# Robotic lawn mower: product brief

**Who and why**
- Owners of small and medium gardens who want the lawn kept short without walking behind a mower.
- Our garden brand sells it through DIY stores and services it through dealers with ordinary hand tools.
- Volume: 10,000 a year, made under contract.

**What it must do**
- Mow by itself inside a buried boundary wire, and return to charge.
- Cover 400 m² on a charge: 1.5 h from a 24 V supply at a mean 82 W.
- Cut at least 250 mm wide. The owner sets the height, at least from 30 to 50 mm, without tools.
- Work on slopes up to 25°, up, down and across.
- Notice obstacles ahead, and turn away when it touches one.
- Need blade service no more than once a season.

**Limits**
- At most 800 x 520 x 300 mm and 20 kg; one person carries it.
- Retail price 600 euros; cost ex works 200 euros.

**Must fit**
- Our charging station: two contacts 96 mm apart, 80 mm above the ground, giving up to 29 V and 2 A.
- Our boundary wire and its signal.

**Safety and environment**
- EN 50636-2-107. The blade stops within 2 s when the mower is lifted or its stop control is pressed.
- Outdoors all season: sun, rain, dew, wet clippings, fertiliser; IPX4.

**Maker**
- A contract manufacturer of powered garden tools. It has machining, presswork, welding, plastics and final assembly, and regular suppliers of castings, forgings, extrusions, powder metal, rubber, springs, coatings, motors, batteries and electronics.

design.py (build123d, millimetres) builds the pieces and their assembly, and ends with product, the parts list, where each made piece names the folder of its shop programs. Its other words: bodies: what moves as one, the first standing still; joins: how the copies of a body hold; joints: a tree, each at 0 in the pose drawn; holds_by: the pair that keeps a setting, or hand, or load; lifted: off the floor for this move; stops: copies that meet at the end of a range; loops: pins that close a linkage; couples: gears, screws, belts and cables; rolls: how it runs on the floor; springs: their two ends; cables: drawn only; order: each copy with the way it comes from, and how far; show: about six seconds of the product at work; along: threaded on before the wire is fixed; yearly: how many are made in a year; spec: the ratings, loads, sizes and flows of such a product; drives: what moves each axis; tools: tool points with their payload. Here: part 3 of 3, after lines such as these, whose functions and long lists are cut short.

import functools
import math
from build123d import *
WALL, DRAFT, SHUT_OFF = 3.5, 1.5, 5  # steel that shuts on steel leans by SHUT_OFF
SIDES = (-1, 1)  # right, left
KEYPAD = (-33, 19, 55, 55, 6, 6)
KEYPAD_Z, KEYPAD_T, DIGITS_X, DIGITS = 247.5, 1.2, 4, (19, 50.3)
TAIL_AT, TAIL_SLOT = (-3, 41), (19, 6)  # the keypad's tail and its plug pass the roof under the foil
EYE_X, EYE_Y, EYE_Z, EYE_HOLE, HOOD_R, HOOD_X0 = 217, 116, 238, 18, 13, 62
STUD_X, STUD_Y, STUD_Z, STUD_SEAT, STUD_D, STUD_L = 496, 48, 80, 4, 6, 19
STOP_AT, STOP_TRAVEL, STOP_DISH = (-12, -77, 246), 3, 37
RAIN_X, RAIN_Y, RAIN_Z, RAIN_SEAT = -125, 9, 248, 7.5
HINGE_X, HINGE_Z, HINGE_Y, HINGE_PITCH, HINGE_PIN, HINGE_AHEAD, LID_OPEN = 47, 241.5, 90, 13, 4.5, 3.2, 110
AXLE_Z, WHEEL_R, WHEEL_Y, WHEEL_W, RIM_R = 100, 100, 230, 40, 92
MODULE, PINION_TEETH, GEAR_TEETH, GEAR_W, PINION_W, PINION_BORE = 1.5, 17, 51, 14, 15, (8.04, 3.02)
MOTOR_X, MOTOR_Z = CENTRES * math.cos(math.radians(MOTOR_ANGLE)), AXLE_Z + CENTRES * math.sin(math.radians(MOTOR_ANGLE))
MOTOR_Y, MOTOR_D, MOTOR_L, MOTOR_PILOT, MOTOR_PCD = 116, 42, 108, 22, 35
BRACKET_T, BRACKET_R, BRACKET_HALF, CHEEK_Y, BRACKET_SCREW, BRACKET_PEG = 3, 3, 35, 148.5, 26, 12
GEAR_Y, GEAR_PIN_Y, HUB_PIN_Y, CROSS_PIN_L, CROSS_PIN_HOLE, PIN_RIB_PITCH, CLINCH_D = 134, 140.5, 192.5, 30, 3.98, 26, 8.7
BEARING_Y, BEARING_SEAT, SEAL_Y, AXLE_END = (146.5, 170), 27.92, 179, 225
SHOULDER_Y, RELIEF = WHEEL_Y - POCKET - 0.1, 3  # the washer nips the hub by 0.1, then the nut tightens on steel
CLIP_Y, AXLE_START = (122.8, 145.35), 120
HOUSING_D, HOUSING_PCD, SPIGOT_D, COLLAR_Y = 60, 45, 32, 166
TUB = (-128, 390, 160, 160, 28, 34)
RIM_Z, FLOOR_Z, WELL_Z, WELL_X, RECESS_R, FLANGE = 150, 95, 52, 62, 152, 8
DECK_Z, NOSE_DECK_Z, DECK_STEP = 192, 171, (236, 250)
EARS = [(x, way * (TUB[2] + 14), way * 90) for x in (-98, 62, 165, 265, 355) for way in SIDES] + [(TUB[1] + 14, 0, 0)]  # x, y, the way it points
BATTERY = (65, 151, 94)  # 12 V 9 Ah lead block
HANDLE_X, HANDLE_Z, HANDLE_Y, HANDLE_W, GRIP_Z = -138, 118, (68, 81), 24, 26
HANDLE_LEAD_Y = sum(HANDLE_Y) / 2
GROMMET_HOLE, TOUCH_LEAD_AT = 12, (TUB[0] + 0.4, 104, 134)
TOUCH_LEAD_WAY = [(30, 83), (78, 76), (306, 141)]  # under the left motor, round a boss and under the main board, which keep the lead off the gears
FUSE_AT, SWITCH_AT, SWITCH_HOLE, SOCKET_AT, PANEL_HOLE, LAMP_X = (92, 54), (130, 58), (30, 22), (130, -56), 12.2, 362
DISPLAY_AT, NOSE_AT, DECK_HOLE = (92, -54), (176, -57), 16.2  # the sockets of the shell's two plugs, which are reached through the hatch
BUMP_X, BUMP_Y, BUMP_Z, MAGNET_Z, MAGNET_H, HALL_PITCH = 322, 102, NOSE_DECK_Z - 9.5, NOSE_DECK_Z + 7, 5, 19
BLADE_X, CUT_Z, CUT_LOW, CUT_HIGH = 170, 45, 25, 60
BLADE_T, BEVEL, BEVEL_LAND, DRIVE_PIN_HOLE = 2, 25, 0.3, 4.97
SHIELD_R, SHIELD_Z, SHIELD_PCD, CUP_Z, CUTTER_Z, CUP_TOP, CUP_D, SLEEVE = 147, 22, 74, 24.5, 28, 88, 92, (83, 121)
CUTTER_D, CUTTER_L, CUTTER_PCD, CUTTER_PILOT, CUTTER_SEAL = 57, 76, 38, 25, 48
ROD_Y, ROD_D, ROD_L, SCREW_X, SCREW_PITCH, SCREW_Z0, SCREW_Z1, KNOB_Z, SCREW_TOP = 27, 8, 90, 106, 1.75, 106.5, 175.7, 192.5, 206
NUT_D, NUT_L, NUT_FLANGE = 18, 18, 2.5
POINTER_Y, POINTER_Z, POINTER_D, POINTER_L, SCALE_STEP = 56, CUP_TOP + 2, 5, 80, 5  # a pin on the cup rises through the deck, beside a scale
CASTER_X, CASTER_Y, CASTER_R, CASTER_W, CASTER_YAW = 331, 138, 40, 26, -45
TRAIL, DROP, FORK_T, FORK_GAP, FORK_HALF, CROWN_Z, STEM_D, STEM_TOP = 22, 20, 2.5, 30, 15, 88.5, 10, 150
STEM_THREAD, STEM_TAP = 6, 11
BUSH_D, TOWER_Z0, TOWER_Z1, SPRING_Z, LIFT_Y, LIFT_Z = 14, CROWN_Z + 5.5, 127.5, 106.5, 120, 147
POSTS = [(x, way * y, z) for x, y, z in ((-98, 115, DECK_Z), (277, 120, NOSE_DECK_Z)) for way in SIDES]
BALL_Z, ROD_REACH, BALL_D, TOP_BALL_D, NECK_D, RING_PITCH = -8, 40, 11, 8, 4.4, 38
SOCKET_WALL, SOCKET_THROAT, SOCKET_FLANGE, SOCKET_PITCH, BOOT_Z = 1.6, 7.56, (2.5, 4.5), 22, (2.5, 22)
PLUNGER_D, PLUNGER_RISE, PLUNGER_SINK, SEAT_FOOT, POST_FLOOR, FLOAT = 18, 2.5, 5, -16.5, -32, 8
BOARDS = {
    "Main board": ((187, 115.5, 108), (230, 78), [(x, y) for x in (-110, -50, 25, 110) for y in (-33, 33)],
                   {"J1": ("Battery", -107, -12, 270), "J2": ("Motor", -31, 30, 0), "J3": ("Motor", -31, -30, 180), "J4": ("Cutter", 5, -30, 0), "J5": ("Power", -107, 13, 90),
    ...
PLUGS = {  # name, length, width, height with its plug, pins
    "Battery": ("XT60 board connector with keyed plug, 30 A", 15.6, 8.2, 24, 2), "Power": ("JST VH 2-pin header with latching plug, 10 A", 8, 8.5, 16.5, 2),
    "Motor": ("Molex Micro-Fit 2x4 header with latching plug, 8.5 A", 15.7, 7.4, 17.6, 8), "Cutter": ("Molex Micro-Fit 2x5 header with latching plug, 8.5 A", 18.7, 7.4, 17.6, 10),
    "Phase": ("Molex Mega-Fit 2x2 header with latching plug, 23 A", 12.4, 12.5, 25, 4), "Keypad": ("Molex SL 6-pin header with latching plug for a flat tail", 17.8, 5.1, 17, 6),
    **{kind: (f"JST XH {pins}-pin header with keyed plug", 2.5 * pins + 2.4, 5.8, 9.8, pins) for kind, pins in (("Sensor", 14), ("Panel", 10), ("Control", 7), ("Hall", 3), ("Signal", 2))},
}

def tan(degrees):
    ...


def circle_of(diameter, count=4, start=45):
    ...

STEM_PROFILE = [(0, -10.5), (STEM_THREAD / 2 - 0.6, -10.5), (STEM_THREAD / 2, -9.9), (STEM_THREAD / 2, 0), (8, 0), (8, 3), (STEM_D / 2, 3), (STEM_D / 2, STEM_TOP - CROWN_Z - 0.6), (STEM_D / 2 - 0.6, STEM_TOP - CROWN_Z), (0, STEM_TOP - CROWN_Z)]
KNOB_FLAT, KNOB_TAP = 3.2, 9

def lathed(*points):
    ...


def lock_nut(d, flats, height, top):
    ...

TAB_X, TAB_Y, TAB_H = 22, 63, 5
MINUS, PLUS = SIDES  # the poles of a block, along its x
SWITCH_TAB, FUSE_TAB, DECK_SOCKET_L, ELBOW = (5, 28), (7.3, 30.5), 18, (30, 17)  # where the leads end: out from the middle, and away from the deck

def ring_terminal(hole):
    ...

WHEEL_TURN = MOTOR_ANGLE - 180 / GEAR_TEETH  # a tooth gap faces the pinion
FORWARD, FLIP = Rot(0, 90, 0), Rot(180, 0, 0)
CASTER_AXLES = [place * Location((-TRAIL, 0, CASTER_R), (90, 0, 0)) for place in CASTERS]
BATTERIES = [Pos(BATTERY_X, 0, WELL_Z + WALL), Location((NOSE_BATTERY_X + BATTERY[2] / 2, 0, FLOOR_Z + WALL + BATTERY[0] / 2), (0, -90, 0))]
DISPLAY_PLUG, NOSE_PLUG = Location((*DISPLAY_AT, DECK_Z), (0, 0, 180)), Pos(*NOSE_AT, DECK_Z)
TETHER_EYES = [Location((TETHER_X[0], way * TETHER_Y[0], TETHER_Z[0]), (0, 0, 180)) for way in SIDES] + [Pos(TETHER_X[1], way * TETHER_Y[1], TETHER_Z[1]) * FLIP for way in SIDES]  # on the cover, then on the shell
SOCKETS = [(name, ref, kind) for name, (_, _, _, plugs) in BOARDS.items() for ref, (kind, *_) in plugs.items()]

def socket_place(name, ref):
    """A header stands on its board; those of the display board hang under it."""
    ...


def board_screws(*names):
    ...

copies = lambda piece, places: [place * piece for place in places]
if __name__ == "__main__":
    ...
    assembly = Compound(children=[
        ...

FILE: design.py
        *copies(ring_terminal(4.3), [Pos(RAIN_X, way * RAIN_Y, RAIN_Z - RAIN_SEAT) * FLIP for way in SIDES]),  # Electrode terminal
        *copies(lock_nut(4, 7, 3.2, 5), [Pos(RAIN_X, way * RAIN_Y, RAIN_Z - RAIN_SEAT - 0.8) * FLIP for way in SIDES]),  # Electrode nut
        *copies(lathed((0, 0), (5, 0), (5, MAGNET_H), (0, MAGNET_H)), [Pos(BUMP_X, way * BUMP_Y, MAGNET_Z) for way in SIDES]),  # Bump magnet
    ])


def made(folder, material, finish, **more):
    return {"folder": folder, "material": material, "finish": finish, **more}


def bought(name, finish, material, grams, **more):
    return {"bought": name, "finish": finish, "material": material, "grams": grams, **more}


def thread(male, d, pitch, start, end):
    return {"male": male, "d": d, "pitch": pitch, "from": list(start), "to": list(end)}


def named(piece, *numbers):
    return [f"{piece}-{k}" for k in numbers]


def each(piece, count, first=1):
    return named(piece, *range(first, first + count))


def put(copies, way=(0, 0, 1), travel=40, **more):
    return {"put": [copies] if isinstance(copies, str) else copies, "from": list(way), "travel": travel, **more}


def group(name, first, *steps):
    return {"group": name, "steps": [{"put": [first]}, *steps]}


def plug_copy(name, ref):
    kind = BOARDS[name][3][ref][0]
    return f"{kind} plug-{[s[:2] for s in SOCKETS if s[2] == kind].index((name, ref)) + 1}"


def plugs_on(name):
    return [plug_copy(name, ref) for ref in BOARDS[name][3]]


def lead_in(name, ref, z, shift=0.0):
    """The last two corners of a lead: at height z over (or under) its plug, and on the plug."""
    top = (socket_place(name, ref) * Pos(shift, 0, PLUGS[BOARDS[name][3][ref][0]][3])).position
    return [(top.X, top.Y, z), tuple(top)]


def cable(d, colour, *runs):
    """A cable through runs (body, corners), bent to 3.4 diameters at each corner; it hangs free from one run to the next."""
    through = []
    for body, corners in runs:
        corners = [Vector(c) for c in corners]
        ways = [(b - a).normalized() for a, b in zip(corners, corners[1:])]
        stops = [(corners[0], ways[0])]
        for corner, before, after in zip(corners[1:], ways, ways[1:]):
            reach = 3.4 * d * tan(before.get_angle(after) / 2)
            stops += [(corner - before * reach, before), (corner + after * reach, after)]
        stops.append((corners[-1], ways[-1]))
        stops = [s for s, following in zip(stops, stops[1:]) if (following[0] - s[0]).dot(s[1]) > 1] + stops[-1:]
        through += [[body, [round(v, 1) for v in at], [round(v, 3) for v in way]] for at, way in stops]
    return {"d": d, "finish": f"{colour} plastic", "through": through}


def tab(block, end):
    return tuple((BATTERIES[block] * Pos(end * TAB_X, TAB_Y, BATTERY[2] + TAB_H)).position)


def above(point, z):
    return (point[0], point[1], z)


def hanging(at, depth, z, across=0.0, aside=0.0):
    """The first two corners of a lead that hangs from a part in the deck, down to z."""
    return [(at[0] + across, at[1] + aside, height) for height in (DECK_Z - depth, z)]


def from_fuse(end, x):
    return [(at, FUSE_AT[1], DECK_Z - FUSE_TAB[1]) for at in (FUSE_AT[0] + end * FUSE_TAB[0], x)]


def from_switch(end, z):
    return hanging(SWITCH_AT, SWITCH_TAB[1], z, end * SWITCH_TAB[0])


def from_elbow(place, reach, aside, up):
    """The first two corners of a lead that leaves a deck plug."""
    return [tuple((place * Pos(ELBOW[0] + out, aside, ELBOW[1] + up)).position) for out in (0, reach)]


def from_motor(x, y, rise, to_y):
    """A lead that rises from the top of the cutter motor and turns toward its board."""
    top = CUT_Z + CUTTER_Z + CUTTER_L
    return ("cutter", [(BLADE_X + x, y, top), (BLADE_X + x, y, top + rise), (BLADE_X + x, to_y, top + rise)])


def wheel_lead(way, z):
    start = (MOTOR_X, way * (MOTOR_Y - MOTOR_L + 6), MOTOR_Z + MOTOR_D / 2)
    return [start, above(start, z)]


def side_leads(way, k):
    """Ultrasonic head, charging stud, bump sensor and lift sensor of one side."""
    to_head = {-1: [(212, -80, 211)], 1: [(214, 30, 208)]}[way]
    bump_loop = {-1: [(380, -59, 159), (362, -24, 145), *lead_in("Sensor board", "J4", 127)], 1: [(376, 39, 158), (374, 25, 146), *lead_in("Sensor board", "J5", 133)]}[way]
    return [
        cable(2.5, "black", ("chassis", [*from_elbow(NOSE_PLUG, 12, 2 * way, 2), *to_head]), ("shell", [(EYE_X - 21, way * (EYE_Y - 3), 222), (EYE_X - 21, way * EYE_Y, EYE_Z), (EYE_X - 11, way * EYE_Y, EYE_Z)])),
        cable(2.5, ("black", "red")[k - 1], ("chassis", [*from_elbow(NOSE_PLUG, 14, 2 * way, -2), (245, 4 * way - 38, 203)]),
              ("shell", [(320, 8 * way - 20, 192), (395, way * 24, 173), (436, way * 24, 145), (474, way * 24, 106), (STUD_X - 10, way * 24, STUD_Z), (STUD_X - STUD_SEAT - 0.4, way * (STUD_Y - 10), STUD_Z)])),
        cable(2.5, "grey", ("chassis", [(BUMP_X, way * (BUMP_Y - 5.5), BUMP_Z - 1.5), (BUMP_X, way * 84, 158), *bump_loop])),
        cable(2.5, "grey", ("chassis", [(CASTER_X, way * (LIFT_Y - 5.5), LIFT_Z + 1.5), (CASTER_X, way * (LIFT_Y - 16), LIFT_Z + 1.5), *lead_in("Sensor board", f"J{k + 1}", 130)])),
    ]


def tether(k):
    """The cord of a tether, from its eye on the cover to its eye on the shell; it is drawn without its slack."""
    low, high = [[tuple((place * Pos(reach, 0, 0.4)).position) for reach in (9.6, 11.6)] for place in (TETHER_EYES[k], TETHER_EYES[k + 2])]
    return cable(3, "black", ("chassis", low), ("shell", high[::-1]))


UP, DOWN, AHEAD, BACK = (0, 0, 1), (0, 0, -1), (1, 0, 0), (-1, 0, 0)
PAIRS = [(1, -1, "right"), (2, 1, "left")]  # copy, side, name
POST_NUMBERS = range(1, len(POSTS) + 1)
CASTER_AXIS = (math.sin(math.radians(-CASTER_YAW)), math.cos(math.radians(CASTER_YAW)), 0)
DECK_POLES = [("Display", 12), ("Nose", 7)]
TUB_SCREWS = len(board_screws(*list(BOARDS)[:3]))
ROCK = math.degrees(math.asin(FLOAT / ROD_REACH))
ROCKING = {"tilt": [-ROCK, ROCK], "lean": [-ROCK, ROCK], "turn": [-1, 1]}
YELLOW, DARK, BLACK, STEEL = "#e6a830 plastic", "#4b4d63 plastic", "#1d1d20 plastic", "zinc steel"
GEARMOTOR = "42 mm brushless DC motor with planetary gear head, 24 V 35 W, 27:1, 111 rpm, 2.3 N m, with Hall sensors"
CUTTER_MOTOR = "57 mm brushless motor 24 V 100 W, 3000 rpm, 0.32 N m, with Hall sensors, shaft seal and a thermal switch of 90 C"
STOP_SWITCH = "16 mm emergency stop switch, latching, twist to release, 1 NC contact 3 A, IP65"
CROSS_PIN = f"hardened dowel pin ISO 8734, 4 x {CROSS_PIN_L}"
BRACKET_THREADS = lambda way: [thread(False, 3, 0.5, (x, way * CHEEK_Y, AXLE_Z + z), (x, way * (CHEEK_Y - BRACKET_T), AXLE_Z + z)) for x, z in circle_of(HOUSING_PCD)]

product = {
    "name": "Robotic lawn mower",
    "yearly": 10000,
    "pieces": {
        "Shell": made("shell", "ASA", YELLOW),
        "Lid": made("lid", "PC", DARK),
        "Front window": made("front_window", "PC", DARK),
        "Hinge block": made("hinge_block", "PA6", BLACK),
        "Left hinge block": made("left_hinge_block", "PA6", BLACK),
        "Ultrasonic sleeve": made("ultrasonic_sleeve", "rubber EPDM", "black rubber"),
        "Charging stud": made("charging_stud", "brass C360", "nickel", threads=[thread(True, 5, 0.8, (0, 0, -13), (0, 0, -2))]),
        "Rain electrode": made("rain_electrode", "brass C260", "nickel", threads=[thread(True, 4, 0.7, (0, 0, -14), (0, 0, -2))]),
        "Rocking rod": made("rocking_rod", "PA6-GF30", BLACK),
        "Plunger": made("plunger", "acetal (POM)", "white plastic"),
        "Ball seat": made("ball_seat", "acetal (POM)", "white plastic"),
        "Load spring": made("load_spring", "stainless steel 304", "stainless steel"),
        "Post ring": made("post_ring", "ABS", BLACK),
        "Post boot": made("post_boot", "rubber EPDM", "black rubber"),
        "Post socket": made("post_socket", "acetal (POM)", "white plastic", flexible=True),
        "Buffer": made("buffer", "rubber EPDM", "black rubber"),
        "Chassis": made("chassis", "PP-GF30", BLACK),
        "Inner cover": made("inner_cover", "ABS", "#34353a plastic"),
        "Handle": made("handle", "PA6-GF30", BLACK),
        "Touch plate": made("touch_plate", "brass C260", "brass"),
        "Battery strap": made("battery_strap", "galvanised steel DX51D", STEEL),
        "Battery pad": made("battery_pad", "foam", "black rubber"),
        "Right bracket": made("right_bracket", "steel DC01", STEEL, threads=BRACKET_THREADS(-1)),
        "Left bracket": made("left_bracket", "steel DC01", STEEL, threads=BRACKET_THREADS(1)),
        "Pinion": made("pinion", "sintered steel", "blackened steel"),
        "Wheel gear": made("wheel_gear", "acetal (POM)", "white plastic"),
        "Axle": made("axle", "stainless steel 420", "stainless steel", threads=[thread(True, 12, 1.75, (0, 0, AXLE_END - AXLE_START), (0, 0, SHOULDER_Y + RELIEF - AXLE_START))]),
        "Bearing housing": made("bearing_housing", "PA6-GF30", BLACK),
        "Hub": made("hub", "ASA", "#62636b plastic"),
        "Hub cap": made("hub_cap", "PP", BLACK),
        "Tyre": made("tyre", "rubber NR", "black rubber"),
        "Caster fork": made("caster_fork", "steel DC01", "black paint"),
        "Caster stem": made("caster_stem", "stainless steel 304", "stainless steel",
                            threads=[thread(True, STEM_THREAD, 1, (0, 0, STEM_PROFILE[0][1]), (0, 0, -1)), thread(False, 5, 0.8, (0, 0, STEM_TOP - CROWN_Z), (0, 0, STEM_TOP - CROWN_Z - STEM_TAP))]),
        "Caster pin": made("caster_pin", "stainless steel 304", "stainless steel"),
        "Caster wheel": made("caster_wheel", "PA6", BLACK),
        "Caster bush": made("caster_bush", "acetal (POM)", "white plastic"),
        "Caster spring": made("caster_spring", "stainless steel 304", "stainless steel"),
        "Magnet holder": made("magnet_holder", "PA6-GF30", BLACK),
        "Blade": made("blade", "stainless steel 420", "stainless steel"),
        "Blade holder": made("blade_holder", "sintered stainless steel", "stainless steel"),
        "Motor cup": made("motor_cup", "PA6-GF30", "#d9d6cc plastic"),
        "Blade shield": made("blade_shield", "PP-GF30", BLACK),
        "Height screw": made("height_screw", "stainless steel 303", "stainless steel",
                             threads=[thread(True, 12, SCREW_PITCH, (0, 0, 0), (0, 0, SCREW_Z1 - SCREW_Z0)), thread(False, 4, 0.7, (0, 0, SCREW_TOP - SCREW_Z0), (0, 0, SCREW_TOP - SCREW_Z0 - KNOB_TAP))]),
        "Height nut": made("height_nut", "brass C360", "brass", threads=[thread(False, 12, SCREW_PITCH, (0, 0, -NUT_FLANGE), (0, 0, NUT_L))]),
        "Height knob": made("height_knob", "ABS", YELLOW),
        **{name: made(name.lower().replace(" ", "_"), "FR4", "green plastic") for name in BOARDS},
        "Gearmotor": bought(GEARMOTOR, "blackened steel", "steel", 820, threads=[thread(False, 4, 0.7, (x, y, 0), (x, y, -9)) for x, y in circle_of(MOTOR_PCD)]),
        "Gearmotor shaft": bought(GEARMOTOR, "steel", "steel", 14),
        "Cutter motor": bought(CUTTER_MOTOR, "aluminium", "steel", 1000, threads=[thread(False, 4, 0.7, (x, y, CUTTER_Z), (x, y, CUTTER_Z + 9)) for x, y in circle_of(CUTTER_PCD, start=0)]),
        "Cutter motor shaft": bought(CUTTER_MOTOR, "steel", "steel", 38, threads=[thread(False, 6, 1, (0, 0, BLADE_T + 0.5), (0, 0, BLADE_T + 16))]),
        "Battery": bought("sealed lead-acid battery 12 V 9 Ah, deep cycle, 151 x 65 x 94, tabs 6.3", "#2c2c30 plastic", "ABS", 2650),
        "Bearing outer ring": {"bought": "BEARING 6001"},  # the sealed type, 6001-2RS
        "Bearing inner ring": {"bought": "BEARING 6001"},
        "Axle seal": bought("radial lip seal 15 x 30 x 7 with dust lip", "black rubber", "rubber NBR", 6),
        "Housing O-ring": {"bought": f"ORING {HOUSING_D - 0.5}x2.5"},
        "Screw O-ring": {"bought": "ORING 7.8x1.5"},
        "Motor O-ring": {"bought": f"ORING {CUTTER_SEAL}x1.5"},
        "Seal cord": bought("closed-cell EPDM foam cord 4 mm, 1630 long", "black rubber", "foam", 11),
        "Sealing washer": bought("bonded sealing washer M6, self-centring, 11 x 1", STEEL, "steel", 0.5),
        "Housing washer": bought("bonded sealing washer M3, self-centring, 6 x 1", STEEL, "steel", 0.2),
        "Tower cap": bought("round rubber end cap, 3/4 x 2 inches inside", "black rubber", "rubber EPDM", 6),
        "Wiper ring": bought("wiper seal 90 x 100 x 7", "black rubber", "rubber NBR", 9),
        "Grommet": bought("sealing grommet for a 12 mm hole and a lead or rod of 5 mm", "black rubber", "rubber EPDM", 1),
        "Lead grommet": bought("sealing grommet for a 12 mm hole and a lead of 1 to 2 mm", "black rubber", "rubber EPDM", 1),
        "Guide rod": {"bought": f"ISO2338 {ROD_D}x{ROD_L}"},
        **{name: bought(CROSS_PIN, "steel", "bearing steel 100Cr6", 3) for name in ("Gear pin", "Hub pin")},
        "Drive pin": {"bought": "ISO2338 5x8"},
        "Height pointer": bought(f"stainless dowel pin ISO 2338, {POINTER_D} x {POINTER_L}", "stainless steel", "stainless steel 304", 12),
        **{name: {"bought": "DIN6799 9"} for name in ("Axle clip", "Stop clip")},
        "Caster clip": {"bought": "DIN6799 7"},
        "Wheel washer": {"bought": "ISO7089 M12"},
        "Blade washer": bought("wedge-locking washer pair M6, 6.5 x 10.8 x 1.8", STEEL, "steel", 0.7),
        "Wheel nut": {"bought": "ISO7040 M12"},
        "Stem nut": {"bought": "ISO7040 M6"},
        "Stud nut": {"bought": "ISO7040 M5"},
        "Electrode nut": {"bought": "ISO10511 M4"},
        "Bracket nut": {"bought": "CLINCH M6"},
        # The machine screws below have a locking patch on their threads
        "Bracket screw": {"bought": "ISO7380 M6x12"},
        "Blade screw": {"bought": "ISO7380 M6x16"},
        "Stem screw": {"bought": "ISO7380 M5x16", "material": "stainless steel 316", "finish": "stainless steel"},  # A4, which isn't magnetic: it passes through the ring magnet
        "Knob screw": {"bought": "ISO7045 M4x10"},
        "Housing screw": {"bought": "ISO4762 M3x8"},
        **{name: {"bought": "ISO4762 M4x10"} for name in ("Gearmotor screw", "Cutter motor screw")},
        **{name: {"bought": "TAPPING 4.2x16"} for name in ("Cover screw", "Strap screw", "Shield screw")},
        "Hinge screw": {"bought": "TAPPING 2.9x13"},
        **{name: {"bought": "TAPPING 4.2x13"} for name in ("Handle screw", "Tether screw")},
        "Post screw": {"bought": "TAPPING 3.5x13"},
        **{name: {"bought": "TAPPING 2.9x9.5"} for name in ("Board screw", "Sensor screw", "Socket screw")},
        "Bump magnet": {"bought": f"MAGNET 10x{MAGNET_H}"},
        "Ring magnet": bought("neodymium ring magnet 14 x 8 x 5", "nickel", "steel", 4),
        "Lift sensor": bought("sealed unipolar Hall switch 5 V, on at 3 mT, off at 1.5 mT, open collector, flange mount 25.5 x 11", BLACK, "PBT-GF30", 4),
        "Bump sensor": bought("sealed three-axis Hall position sensor 5 V, SENT output, flange mount 25.5 x 11", BLACK, "PBT-GF30", 4),
        "Ultrasonic head": bought("sealed ultrasonic transducer 40 kHz, 16 mm, with a 2-pin plug", "#2a1c18 paint", "aluminium", 5),
        "Stop switch": bought(STOP_SWITCH, BLACK, "PA6", 14, threads=[thread(True, 16, 1, (0, 0, 0), (0, 0, -12))]),
        "Stop button": bought(STOP_SWITCH, "#b0201a plastic", "PA6", 4),

        **{name: bought("panel nut M16x1", BLACK, "PA6", 1, threads=[thread(False, 16, 1, (0, 0, 0), (0, 0, 4))]) for name in ("Stop nut", "Deck nut")},
        # Switch, fuse holder, sockets and vents bring their own gaskets, which are drawn as part of their flanges
        "Main switch": bought("sealed rocker switch with gasket, 20 A 24 V DC, IP65, for a hole of 30 x 22", BLACK, "PA6", 18),
        "Fuse holder": bought("sealed panel fuse holder M16x1, 30 A, IP67, with fuse 6.3 x 32, 20 A", BLACK, "PA6", 16, threads=[thread(True, 16, 1, (0, 0, 0), (0, 0, -12))]),
        **{f"{name} socket": bought(f"sealed keyed socket M16x1, rear mount, {poles} poles, 3 A, IP67, with leads", BLACK, "PA6", 10, threads=[thread(True, 16, 1, (0, 0, -WALL), (0, 0, 10))]) for name, poles in DECK_POLES},
        **{f"{name} plug": bought(f"sealed keyed angle plug M16x1, {poles} poles, 3 A, IP67, moulded onto its leads", BLACK, "PA6", 14, threads=[thread(False, 16, 1, (0, 0, 4.5), (0, 0, 10))]) for name, poles in DECK_POLES},
        "Charge socket": bought("GX12 keyed socket, 2 poles, 5 A", "nickel", "zinc", 7, threads=[thread(True, 12, 1, (0, 0, 0), (0, 0, -10)), thread(True, 12, 1, (0, 0, 2), (0, 0, 8))]),
        "Socket cap": bought("GX12 screw cap", "nickel", "zinc", 4, threads=[thread(False, 12, 1, (0, 0, 0), (0, 0, 7))]),
        "Vent": bought("breather and drain plug M20x1.5 with gasket, 12 mm bore, IP66", BLACK, "PA6", 6, threads=[thread(True, 20, 1.5, (0, 0, 0), (0, 0, -10))]),
        "Vent nut": bought("castellated nut M20x1.5 of the drain plug", BLACK, "PA6", 1.5, threads=[thread(False, 20, 1.5, (0, 0, 0), (0, 0, 5))]),
        "Panel nut": bought("panel nut M12x1", "nickel", "brass", 2, threads=[thread(False, 12, 1, (0, 0, 0), (0, 0, 3))]),
        "Status lamp": {"bought": "LED 5"},
        "Keypad": bought("sealed membrane keypad, 6 keys, clear window, self-adhesive, with flat tail", "#c3c2d2 plastic", "PET", 6),
        "LED display": bought("LED display, 4 digits of 0.56 in, on long pins", "#aeaec2 plastic", "PC", 9),
        "Lid latch": bought("magnetic push-to-open latch, snap-in, 10 mm body", BLACK, "acetal (POM)", 4),
        "Latch strike": bought("strike disc 10 x 1 of the push latch", STEEL, "steel", 0.6),
        "Stud terminal": bought("crimp ring terminal M5", "tin", "copper", 0.5),
        "Electrode terminal": bought("crimp ring terminal M4", "tin", "copper", 0.4),
        "Tether eye": bought("steel eye M4, crimped on a tether, two to each: polyamide cord 3 mm, 68 between holes, to hold 1 kN", STEEL, "steel", 0.4),
        **{f"{kind} plug": bought(name, "#e8e4d6 plastic", "PA6", 1 + pins / 2) for kind, (name, *_, pins) in PLUGS.items()},
    },
    "bodies": {
        "chassis": ["Chassis-1"],
        **{f"{side} wheel": [f"{piece}-{k}" for piece in ("Axle", "Wheel gear", "Gear pin", "Hub pin", "Hub", "Tyre", "Wheel washer", "Wheel nut", "Hub cap")]
           + named("Axle clip", k, k + 2) + named("Bearing inner ring", k, k + 2) for k, way, side in PAIRS},
        **{f"{side} pinion": [f"Gearmotor shaft-{k}", f"Pinion-{k}"] for k, way, side in PAIRS},
        **{f"{side} caster": [f"{piece}-{k}" for piece in ("Caster stem", "Caster fork", "Stem nut", "Caster pin", "Caster clip", "Magnet holder", "Ring magnet", "Stem screw")] for k, way, side in PAIRS},
        **{f"{side} caster wheel": [f"Caster wheel-{k}"] for k, way, side in PAIRS},
        "height screw": ["Height screw-1", "Height knob-1", "Knob screw-1", *each("Stop clip", 2)],
        "cutter": ["Motor cup-1", "Height nut-1", "Height pointer-1", "Motor O-ring-1", "Cutter motor-1", "Blade shield-1", *each("Cutter motor screw", 4), *each("Shield screw", 4)],
        "blade": ["Cutter motor shaft-1", "Blade holder-1", "Blade-1", "Blade washer-1", "Blade screw-1", *each("Drive pin", 2)],
        **{f"plunger {k}": [f"Plunger-{k}", f"Ball seat-{k}"] for k in POST_NUMBERS},
        **{f"rod {k}": [f"Rocking rod-{k}"] for k in POST_NUMBERS},
        "shell": ["Shell-1", "Front window-1", "Keypad-1", "LED display-1", "Display board-1", "Lid latch-1", "Stop switch-1", "Stop nut-1", *plugs_on("Display board"), *each("Board screw", 4, TUB_SCREWS + 1),
                  *each("Post socket", 4), *each("Socket screw", 8), *each("Tether eye", 2, 3), *each("Tether screw", 2, 3), "Hinge block-1", "Left hinge block-1", *each("Hinge screw", 4),
                  *[f"{piece}-{k}" for k in (1, 2) for piece in ("Ultrasonic sleeve", "Ultrasonic head", "Charging stud", "Stud terminal", "Stud nut", "Rain electrode", "Electrode terminal", "Electrode nut", "Bump magnet")]],
        "lid": ["Lid-1", "Latch strike-1"],
        "stop button": ["Stop button-1"],
    },
    "joins": [
        *[[f"{a}-{k}", f"{b}-{k}", how] for k in (1, 2) for a, b, how in (
            ("Pinion", "Gearmotor shaft", "glue"), ("Gear pin", "Axle", "press"), ("Hub pin", "Axle", "press"), ("Tyre", "Hub", "press"), ("Hub cap", "Hub", "snap"), ("Axle seal", "Bearing housing", "press"),
            ("Ring magnet", "Magnet holder", "glue"), ("Ultrasonic head", "Ultrasonic sleeve", "press"))],
        *[[copy, f"{side.title()} bracket-1", "press"] for k, way, side in PAIRS for copy in each("Bracket nut", 2, 2 * k - 1)],
        ["Battery pad-1", "Battery strap-1", "glue"], ["Battery pad-2", "Inner cover-1", "glue"],
        *[[f"Bearing {part} ring-{k + row}", f"{seat}-{k}", "press"] for k in (1, 2) for row in (0, 2) for part, seat in (("outer", "Bearing housing"), ("inner", "Axle"))],
        *[[f"{a}-{k}", f"{b}-{k}", "press"] for k in POST_NUMBERS for a, b in (("Ball seat", "Plunger"), ("Post boot", "Post ring"))],  # the load spring keeps the seat home
        *[[copy, "Chassis-1", "press"] for copy in ("Wiper ring-1", *each("Caster bush", 4), *each("Tower cap", 2), *each("Guide rod", 2))],
        ["Main switch-1", "Inner cover-1", "press"],  # it snaps in by spring arms of its own
        ["Status lamp-1", "Inner cover-1", "glue"],
        *[[copy, "Inner cover-1", "press"] for copy in each("Buffer", 4)],
        *[[copy, "Shell-1", "snap"] for copy in ("Lid latch-1", *each("Ultrasonic sleeve", 2))],
        ["Grommet-1", "Inner cover-1", "snap"], ["Lead grommet-1", "Chassis-1", "snap"],
        *[[copy, "Shell-1", "glue"] for copy in ("Front window-1", "Keypad-1", *each("Bump magnet", 2))],
        *[[copy, "Blade holder-1", "press"] for copy in each("Drive pin", 2)],
        *[[copy, f"{name}-1", "solder"] for name in BOARDS for copy in plugs_on(name)],
        ["LED display-1", "Display board-1", "solder"], ["Height nut-1", "Motor cup-1", "press"], ["Height pointer-1", "Motor cup-1", "press"], ["Latch strike-1", "Lid-1", "glue"], ["Touch plate-1", "Handle-1", "glue"],
    ],
    "joints": [
        *[joint for k, way, side in PAIRS for joint in (
            {"name": f"{side} wheel", "type": "hinge", "on": "chassis", "moves": f"{side} wheel", "at": [0, way * BEARING_Y[1], AXLE_Z], "axis": [0, 1, 0]},
            {"name": f"{side} pinion", "type": "hinge", "on": "chassis", "moves": f"{side} pinion", "at": [MOTOR_X, way * MOTOR_Y, MOTOR_Z], "axis": [0, 1, 0]},
            {"name": f"{side} caster", "type": "turn-slide", "on": "chassis", "moves": f"{side} caster", "at": [CASTER_X, way * CASTER_Y, SPRING_Z], "axis": DOWN, "range": [0, DROP], "lifted": True},
            {"name": f"{side} caster wheel", "type": "hinge", "on": f"{side} caster", "moves": f"{side} caster wheel", "at": tuple(CASTER_AXLES[k - 1].position), "axis": CASTER_AXIS})],
        {"name": "height knob", "type": "hinge", "on": "chassis", "moves": "height screw", "at": [SCREW_X, 0, SCREW_Z1], "axis": DOWN, "range": [(z - CUT_Z) * 360 / SCREW_PITCH for z in (CUT_LOW, CUT_HIGH)]},
        {"name": "cutting height", "type": "slide", "on": "chassis", "moves": "cutter", "at": [SCREW_X, ROD_Y, CUT_Z + CUP_TOP], "axis": UP, "range": [CUT_LOW - CUT_Z, CUT_HIGH - CUT_Z]},
        {"name": "blade", "type": "hinge", "on": "cutter", "moves": "blade", "at": [BLADE_X, 0, CUT_Z + CUTTER_Z], "axis": DOWN},
        *[joint for k, (x, y, deck) in zip(POST_NUMBERS, POSTS) for joint in (
            {"name": f"sink {k}", "type": "slide", "on": "chassis", "moves": f"plunger {k}", "at": [x, y, deck + BALL_Z], "axis": DOWN, "range": [-PLUNGER_RISE, PLUNGER_SINK]},
            {"name": f"rock {k}", "type": "ball", "on": f"plunger {k}", "moves": f"rod {k}", "at": [x, y, deck + BALL_Z], "axis": UP, "range": ROCKING})],
        {"name": "shell float", "type": "ball", "on": "rod 1", "moves": "shell", "at": [*POSTS[0][:2], POSTS[0][2] + BALL_Z + ROD_REACH], "axis": UP, "range": ROCKING},
        {"name": "lid", "type": "hinge", "on": "shell", "moves": "lid", "at": [HINGE_X, HINGE_Y, HINGE_Z], "axis": [0, -1, 0], "range": [0, LID_OPEN], "holds_by": "hand"},
        {"name": "stop button", "type": "slide", "on": "shell", "moves": "stop button", "at": STOP_AT, "axis": DOWN, "range": [0, STOP_TRAVEL], "holds_by": ["Stop button-1", "Stop switch-1"]},
    ],
    "loops": [{"between": [f"rod {k}", "shell"], "type": "ball", "at": [x, y, deck + BALL_Z + ROD_REACH]} for k, (x, y, deck) in zip(POST_NUMBERS, POSTS) if k > 1],
    "stops": [{"joint": "lid", "at": 0, "between": ["Latch strike-1", "Lid latch-1"]},  # to open, the lid is first pressed 2 mm further, into the latch
              {"joint": "cutting height", "at": CUT_LOW - CUT_Z, "between": ["Height nut-1", "Stop clip-1"]},
              {"joint": "cutting height", "at": CUT_HIGH - CUT_Z, "between": ["Height nut-1", "Stop clip-2"]}],
    "couples": [*[{"follows": f"{side} pinion", "drive": f"{side} wheel", "ratio": -GEAR_TEETH / PINION_TEETH, "between": [f"Pinion-{k}", f"Wheel gear-{k}"]} for k, way, side in PAIRS],
                {"follows": "cutting height", "drive": "height knob", "ratio": SCREW_PITCH / 360, "between": ["Height nut-1", "Height screw-1"]}],
    "springs": [*[{"copy": f"Load spring-{k}", "from": ["chassis", [x, y, deck + POST_FLOOR]], "to": [f"plunger {k}", [x, y, deck + SEAT_FOOT]]} for k, (x, y, deck) in zip(POST_NUMBERS, POSTS)],
                # A boot is a rubber spring that bends sideways rather than shortens
                *[{"copy": f"Post boot-{k}", "from": ["chassis", [x, y, deck + BOOT_Z[0]]], "to": [f"rod {k}", [x, y, deck + BOOT_Z[1]]]} for k, (x, y, deck) in zip(POST_NUMBERS, POSTS)],
                *[{"copy": f"Caster spring-{k}", "from": ["chassis", [CASTER_X, way * CASTER_Y, SPRING_Z]], "to": [f"{side} caster", [CASTER_X, way * CASTER_Y, CROWN_Z]]} for k, way, side in PAIRS]],
    "rolls": {"along": AHEAD, "wheels": [[f"{side} wheel", f"Tyre-{k}"] for k, way, side in PAIRS]},  # the casters roll too, once they have swung in behind
    "drives": [*[{"joint": f"{side} wheel", "by": [f"Gearmotor-{k}", f"Gearmotor shaft-{k}"], "rated": 6.5, "peak": 13, "speed": 222, "brake": False} for k, way, side in PAIRS],
               {"joint": "blade", "by": ["Cutter motor-1", "Cutter motor shaft-1"], "rated": 0.32, "peak": 0.53, "speed": 18000, "brake": False}],
    "tools": [{"on": "Blade-1", "at": [BLADE_X, 0, CUT_Z], "payload_kg": 0}],
    # Rails: 24 V, 20 A (8.6 A rated, 15.6 A peak), in 2.5 mm2: J1.1 of the main board (the XT60's chamfered side), minus of the rear block, its plus, the 20 A fuse, minus of the nose block, its plus, the main switch, J1.2.
    #   24 V for the motors lies behind the 30 A relay K1, which closes after a precharge; when it drops, all three motors feed a 2.2 ohm resistor.
    #   24 V for the logic, cut off under 21 V, gives 12 V for the drivers (an L7812 on each of the two boards), 5 V, 0.6 A (LM2596) and, on the sensor board, 3.3 V for the compass.
    #   Charging, 29 V, 2 A: the nose studs (J8) and the capped socket (J5), each through a diode, then a shunt and a switch that the controller opens when the blocks are full.
    # Stop button: through the display plug to J6 of the main board. It breaks K1's coil and clears a latch, which brakes wheels and blade until a key starts them anew.
    # Wheel motors, 1.9 A rated, 3.8 A peak: an MC33035 and six MOSFETs each on the main board; a lead of 3 x 0.75 and 5 x 0.14 mm2 to J2 (left) and J3 (right). They brake by shorting the windings, also after a stop.
    # Cutter motor, 4.8 A rated, 8 A peak, 32 A for 0.15 s as it brakes: the cutter board's MC33035 and six MOSFETs; 3 x 1.5 mm2 to its J2, Hall sensors and thermal switch to its J3; power, run and fault from J4 of the main board.
    # Lift sensors (J2, J3), bump sensors (J4, J5), ultrasonic heads (J6, J7, through the nose plug), status lamp (J8), the boundary coils and the compass with its tilt sensor: the sensor board, with a lead of 14 x 0.08 mm2 to J7 of the main board.
    # Rain electrodes (J2) and keypad (J3): the display board, through the display plug to J6 of the main board. Touch plate: J9 of the main board. No fan.
    # Every lead on the inner cover is long enough to be plugged while the cover is held 100 mm over the chassis.
    # Every lead to the shell has 40 mm to spare, so that the tethers go taut first.
    "cables": [
        cable(3.6, "black", ("chassis", [tab(0, MINUS), above(tab(0, MINUS), 170), (-60, 82, 162), *lead_in("Main board", "J1", 148, -3.6)])),
        cable(3.6, "blue", ("chassis", [*from_fuse(-1, 67), (19, 0, 168), (-25, 18, 170), above(tab(0, PLUS), 169), tab(0, PLUS)])),
        cable(3.6, "blue", ("chassis", [*from_fuse(1, 118), (121, 99, 136), (192, 84, 161), (188, 49, 109), tab(1, MINUS)])),
        cable(3.6, "red", ("chassis", [*from_switch(1, 150), (153, 115, 150), (197, 101, 150), (208, *tab(1, PLUS)[1:]), tab(1, PLUS)])),
        cable(3.6, "red", ("chassis", [*from_switch(-1, 148), (134, 130, 160), (109, 135, 159), *lead_in("Main board", "J1", 155, 3.6)])),
        cable(4, "black", ("chassis", [*hanging(SOCKET_AT, 16, 157), (78, -46, 141), (74, 60, 148), (71, 85, 155), *lead_in("Main board", "J5", 148)])),
        cable(6, "black", ("chassis", [*wheel_lead(1, 171), (91, 133, 159), *lead_in("Main board", "J2", 146)])),
        cable(6, "black", ("chassis", [*wheel_lead(-1, 168), (82, 62, 172), *lead_in("Main board", "J3", 152)])),
        cable(7, "black", ("chassis", [*lead_in("Main board", "J4", 158)[::-1], (218, 48, 157), (225, -70, 158), *lead_in("Cutter board", "J1", 147)])),
        *[cable(2.8, colour, from_motor(4 * k - 16, -10, 13, -30), ("chassis", lead_in("Cutter board", "J2", 146 + 2 * k, -4 * k))) for k, colour in zip((-1, 0, 1), ("yellow", "green", "blue"))],
        cable(4, "grey", from_motor(19, -5, 15, -25), ("chassis", lead_in("Cutter board", "J3", 132))),
        cable(5.5, "grey", ("chassis", [*lead_in("Main board", "J7", 139)[::-1], (330, 80, 140), (332, 40, 139), *lead_in("Sensor board", "J1", 140)])),
        cable(5, "grey", ("chassis", [*hanging(DISPLAY_AT, DECK_SOCKET_L, 157), (76, 10, 152), (74, 80, 175), (111, 98, 170), (201, 139, 144), *lead_in("Main board", "J6", 134)])),
        cable(4, "black", ("chassis", [*hanging(NOSE_AT, DECK_SOCKET_L, 162, 0, 3), (223, -28, 148), (216, 69, 139), (186, 100, 141), *lead_in("Main board", "J8", 141)])),
        cable(2.5, "black", ("chassis", [*hanging(NOSE_AT, DECK_SOCKET_L, 160, -3, -3), (202, -95, 141), (321, -103, 135), *lead_in("Sensor board", "J6", 132)])),
        cable(2.5, "black", ("chassis", [*hanging(NOSE_AT, DECK_SOCKET_L, 167, 3, -3), (207, -81, 151), (332, -79, 146), *lead_in("Sensor board", "J7", 143)])),
        *[lead for k, way, side in PAIRS for lead in side_leads(way, k)],
        tether(0), tether(1),
        *[cable(1.2, colour, ("chassis", [(x, 0, NOSE_DECK_Z - WALL - 5), (x, 0, 153), (x, 65, 150), (x, 65, z), *lead_in("Sensor board", "J8", z, 1.25 * way)]))
          for way, colour in zip(SIDES, ("red", "black")) for x, z in [(LAMP_X + 1.25 * way, 131 - way)]],
        cable(1.5, "blue", ("chassis", [(HANDLE_X - GRIP_Z - WALL - 0.5, 36, HANDLE_Z), (HANDLE_X - 34, 50, HANDLE_Z), (HANDLE_X - 14, HANDLE_LEAD_Y, HANDLE_Z), (HANDLE_X + 5, HANDLE_LEAD_Y, HANDLE_Z),
                                        (HANDLE_X + 5, HANDLE_LEAD_Y + 4, 132), (HANDLE_X - 2, *TOUCH_LEAD_AT[1:]), (TUB[0] + 20, *TOUCH_LEAD_AT[1:]),
                                        *[above(at, FLOOR_Z + WALL + 1.5) for at in TOUCH_LEAD_WAY], above(TOUCH_LEAD_WAY[-1], 128), *lead_in("Main board", "J9", 128)])),
        cable(5, "grey", ("chassis", [*from_elbow(DISPLAY_PLUG, 20, -2, 0), (25, 1, 199)]), ("shell", lead_in("Display board", "J1", 220))),
        *[cable(1.6, "red", ("chassis", [*from_elbow(DISPLAY_PLUG, 12, 3, 1.5 * way), (35, -100, 205 + 2 * way)]), ("shell", [(STOP_AT[0] + 3 * way, STOP_AT[1], STOP_AT[2] - depth) for depth in (34, 30)])) for way in SIDES],
        *[cable(1.5, "blue", ("shell", [(RAIN_X + 9.6, way * RAIN_Y, RAIN_Z - RAIN_SEAT - 0.4), (RAIN_X + 14, way * RAIN_Y, RAIN_Z - RAIN_SEAT - 1.5), (RAIN_X + 40, 22 + 2 * way, 214), *lead_in("Display board", "J2", 214, 1.25 * way)])) for way in SIDES],
        cable(0.5, "grey", ("shell", [(*TAIL_AT, KEYPAD_Z), (*TAIL_AT, 241), (TAIL_AT[0], KEYPAD[2] + 3, 241), (TAIL_AT[0], KEYPAD[2] + 3, 213), *lead_in("Display board", "J3", 213)])),
    ],
    "order": [
        {"put": ["Chassis-1"]},
        put(each("Caster bush", 2), DOWN), put(each("Caster bush", 2, 3)), put(each("Caster spring", 2), DOWN),
        *[step for k, way, side in PAIRS for step in (
            group(f"{side} caster", f"Caster fork-{k}", put(f"Caster stem-{k}"), put(f"Stem nut-{k}", DOWN, 70), put(f"Caster wheel-{k}", DOWN, 70), put(f"Caster pin-{k}", CASTER_AXIS, 50), put(f"Caster clip-{k}", DOWN)),
            put(f"@{side} caster", DOWN, 110))],
        put(each("Magnet holder", 2)), put(each("Ring magnet", 2)), put(each("Stem screw", 2)), put(each("Tower cap", 2), UP, 60), put(each("Lift sensor", 2)), put(each("Sensor screw", 4)),
        put("Vent-2", DOWN), put("Vent nut-2"), put("Lead grommet-1", BACK),
        *[step for k, way, side in PAIRS for out, back in [((0, way, 0), (0, -way, 0))] for step in (
            group(f"{side} drive", f"{side.title()} bracket-1", put(each("Bracket nut", 2, 2 * k - 1), UP, 100), put([f"Gearmotor-{k}", f"Gearmotor shaft-{k}"], back), put(each("Gearmotor screw", 4, 4 * k - 3), out, 50)),
            put(f"@{side} drive", UP, 110), put(each("Sealing washer", 2, 2 * k - 1), DOWN), put(each("Bracket screw", 2, 2 * k - 1), DOWN),
            group(f"{side} axle", f"Bearing housing-{k}", put([f"Bearing outer ring-{k + 2}", f"Bearing inner ring-{k + 2}"], out), put(f"Axle-{k}", out, 80),  # a sleeve through the empty seat backs the inner ring
                  put([f"Bearing outer ring-{k}", f"Bearing inner ring-{k}"], back, 50),  # pressed on both rings at once, with the axle's end on the anvil
                  put(f"Axle seal-{k}", out, 55), put(f"Axle clip-{k + 2}", UP, 50),
                  put([f"Gear pin-{k}", f"Hub pin-{k}"], (-math.sin(math.radians(WHEEL_TURN)), 0, math.cos(math.radians(WHEEL_TURN))), 60)),
            put(f"Housing O-ring-{k}", out), put(f"Wheel gear-{k}", UP, 100), put(f"@{side} axle", out, 70), put(each("Housing washer", 4, 4 * k - 3), out, 90), put(each("Housing screw", 4, 4 * k - 3), out, 90),
            put(f"Axle clip-{k}", UP, 70), put(f"Pinion-{k}", path=[[0, way * 13, 0], [MOTOR_X / 8, 0, (MOTOR_Z - AXLE_Z) / 8], [0, 0, 50]]))],
        put("Wiper ring-1", UP, 60), put(each("Guide rod", 2), UP, 60),
        group("cutter", "Motor cup-1", put("Height nut-1", DOWN, 90), put("Height pointer-1"), put("Motor O-ring-1", UP, 100), put(["Cutter motor-1", "Cutter motor shaft-1"], UP, 120), put(each("Cutter motor screw", 4), DOWN),
              put("Height screw-1", UP, 80), put(each("Stop clip", 2), BACK)),
        put("@cutter", UP, 150),
        *[step for name in list(BOARDS)[:3] for step in (group(name, f"{name}-1", put(plugs_on(name))), put(f"@{name}", UP, 90))], put(each("Board screw", TUB_SCREWS), UP, 60),
        put(each("Battery", 2), UP, 110),
        group("strap", "Battery strap-1", put("Battery pad-1", DOWN, 90)), put("@strap", UP, 100), put(each("Strap screw", 2), UP, 100),
        put("Seal cord-1", UP, 50),
        *[group(f"post {k}", f"Plunger-{k}", put(f"Rocking rod-{k}", DOWN, 60), put(f"Ball seat-{k}", DOWN, 20)) for k in POST_NUMBERS],
        group("cover", "Inner cover-1", put(["Grommet-1", "Main switch-1", "Fuse holder-1", "Charge socket-1", "Vent-1", *each("Buffer", 4), *each("Load spring", 4)], UP, 50),
              put(["Panel nut-1", "Deck nut-1", "Vent nut-1", "Display socket-1", "Nose socket-1", "Status lamp-1", "Battery pad-2", *each("Bump sensor", 2)], DOWN, 60),
              put(each("Sensor screw", 4, 5), DOWN), put(["Socket cap-1", *each("Deck nut", 2, 2)]), *[put(f"@post {k}") for k in POST_NUMBERS],
              put(each("Post ring", 4)), put(each("Post screw", 8)), put(each("Post boot", 4))),
        put("@cover", UP, 90), put(each("Cover screw", len(EARS))), put("Screw O-ring-1"), put("Height knob-1"), put("Knob screw-1"),
        group("handle", "Handle-1", put("Touch plate-1", BACK)), put("@handle", BACK), put(each("Handle screw", 4), BACK, 60),
        group("lid", "Lid-1", put("Latch strike-1", DOWN), *[put(copy, path=[[0, -way * 12, 0], [0, 0, -40]]) for copy, way in zip(("Hinge block-1", "Left hinge block-1"), SIDES)]),
        group("display", "Display board-1", put("LED display-1"), put(plugs_on("Display board"), DOWN)),
        group("shell", "Shell-1", put(["Front window-1", "Keypad-1", "Lid latch-1", *each("Rain electrode", 2)]), put(["Stop switch-1", "Stop button-1"]),
              put([*each("Post socket", 4), *each("Bump magnet", 2), *each("Electrode terminal", 2), *each("Tether eye", 2, 3), "Stop nut-1"], DOWN, 200), put([*each("Socket screw", 8), *each("Electrode nut", 2), *each("Tether screw", 2, 3)], DOWN, 200),
              put([*each("Ultrasonic sleeve", 2), *each("Charging stud", 2)], AHEAD), put(each("Ultrasonic head", 2), AHEAD),
              put(each("Stud terminal", 2), path=[[-20, 0, 0], [0, 0, -50]]), put(each("Stud nut", 2), path=[[-20, 0, 0], [0, 0, -50]]),
              put("@display", DOWN, 210), put(each("Board screw", 4, TUB_SCREWS + 1), DOWN, 210), put("@lid"), put(each("Hinge screw", 4), DOWN, 200)),
        put(["Display plug-1", "Nose plug-1", *each("Tether eye", 2)]), put(each("Tether screw", 2)),  # through the hatch, with the shell held just over its posts
        put("@shell", UP, 200),  # in service plugs and tethers come off through the hatch, and the shell is set aside
        *[step for k, way, side in PAIRS for out in [(0, way, 0)] for step in (
            group(f"{side} wheel", f"Hub-{k}", put(f"Tyre-{k}", out, 50)), put(f"@{side} wheel", out, 60), put(f"Wheel washer-{k}", out), put(f"Wheel nut-{k}", out), put(f"Hub cap-{k}", out))],
        put("Blade shield-1", DOWN, 60), put(each("Shield screw", 4), DOWN, 60),
        group("holder", "Blade holder-1", put(each("Drive pin", 2), DOWN)), put("@holder", DOWN), put("Blade-1", DOWN), put("Blade washer-1", DOWN), put("Blade screw-1", DOWN),
    ],
    "show": [
        {"move": {"lid": 80}, "seconds": 0.7},
        {"move": {"height knob": (CUT_LOW - CUT_Z) * 360 / SCREW_PITCH}, "seconds": 1.2},
        {"move": {"lid": 0}, "seconds": 0.6},
        {"move": {"roll": 60, "blade": 720, **{f"{side} caster.turn": CASTER_YAW for k, way, side in PAIRS}, **{f"{side} caster wheel": 60 / CASTER_R * 57.3 for k, way, side in PAIRS}}, "seconds": 0.6},
        {"move": {"roll": 600, "blade": 3600, **{f"{side} caster wheel": 600 / CASTER_R * 57.3 for k, way, side in PAIRS}}, "seconds": 2, "steady": True},
        {"move": {**{f"rock {k}.tilt": -ROCK for k in POST_NUMBERS}, "shell float.tilt": ROCK, "blade": 3960}, "seconds": 0.3},
        {"move": {**{f"rock {k}.tilt": 0 for k in POST_NUMBERS}, "shell float.tilt": 0, "roll": 540, "blade": 4680, **{f"{side} caster wheel": 540 / CASTER_R * 57.3 for k, way, side in PAIRS}}, "seconds": 0.5},
        {"move": {"stop button": STOP_TRAVEL}, "seconds": 0.3},
    ],
    "spec": {"grams": 18000, "size": [None, 462, None], "volts": 24, "watts": 82, "run_hours": 1.5},
}
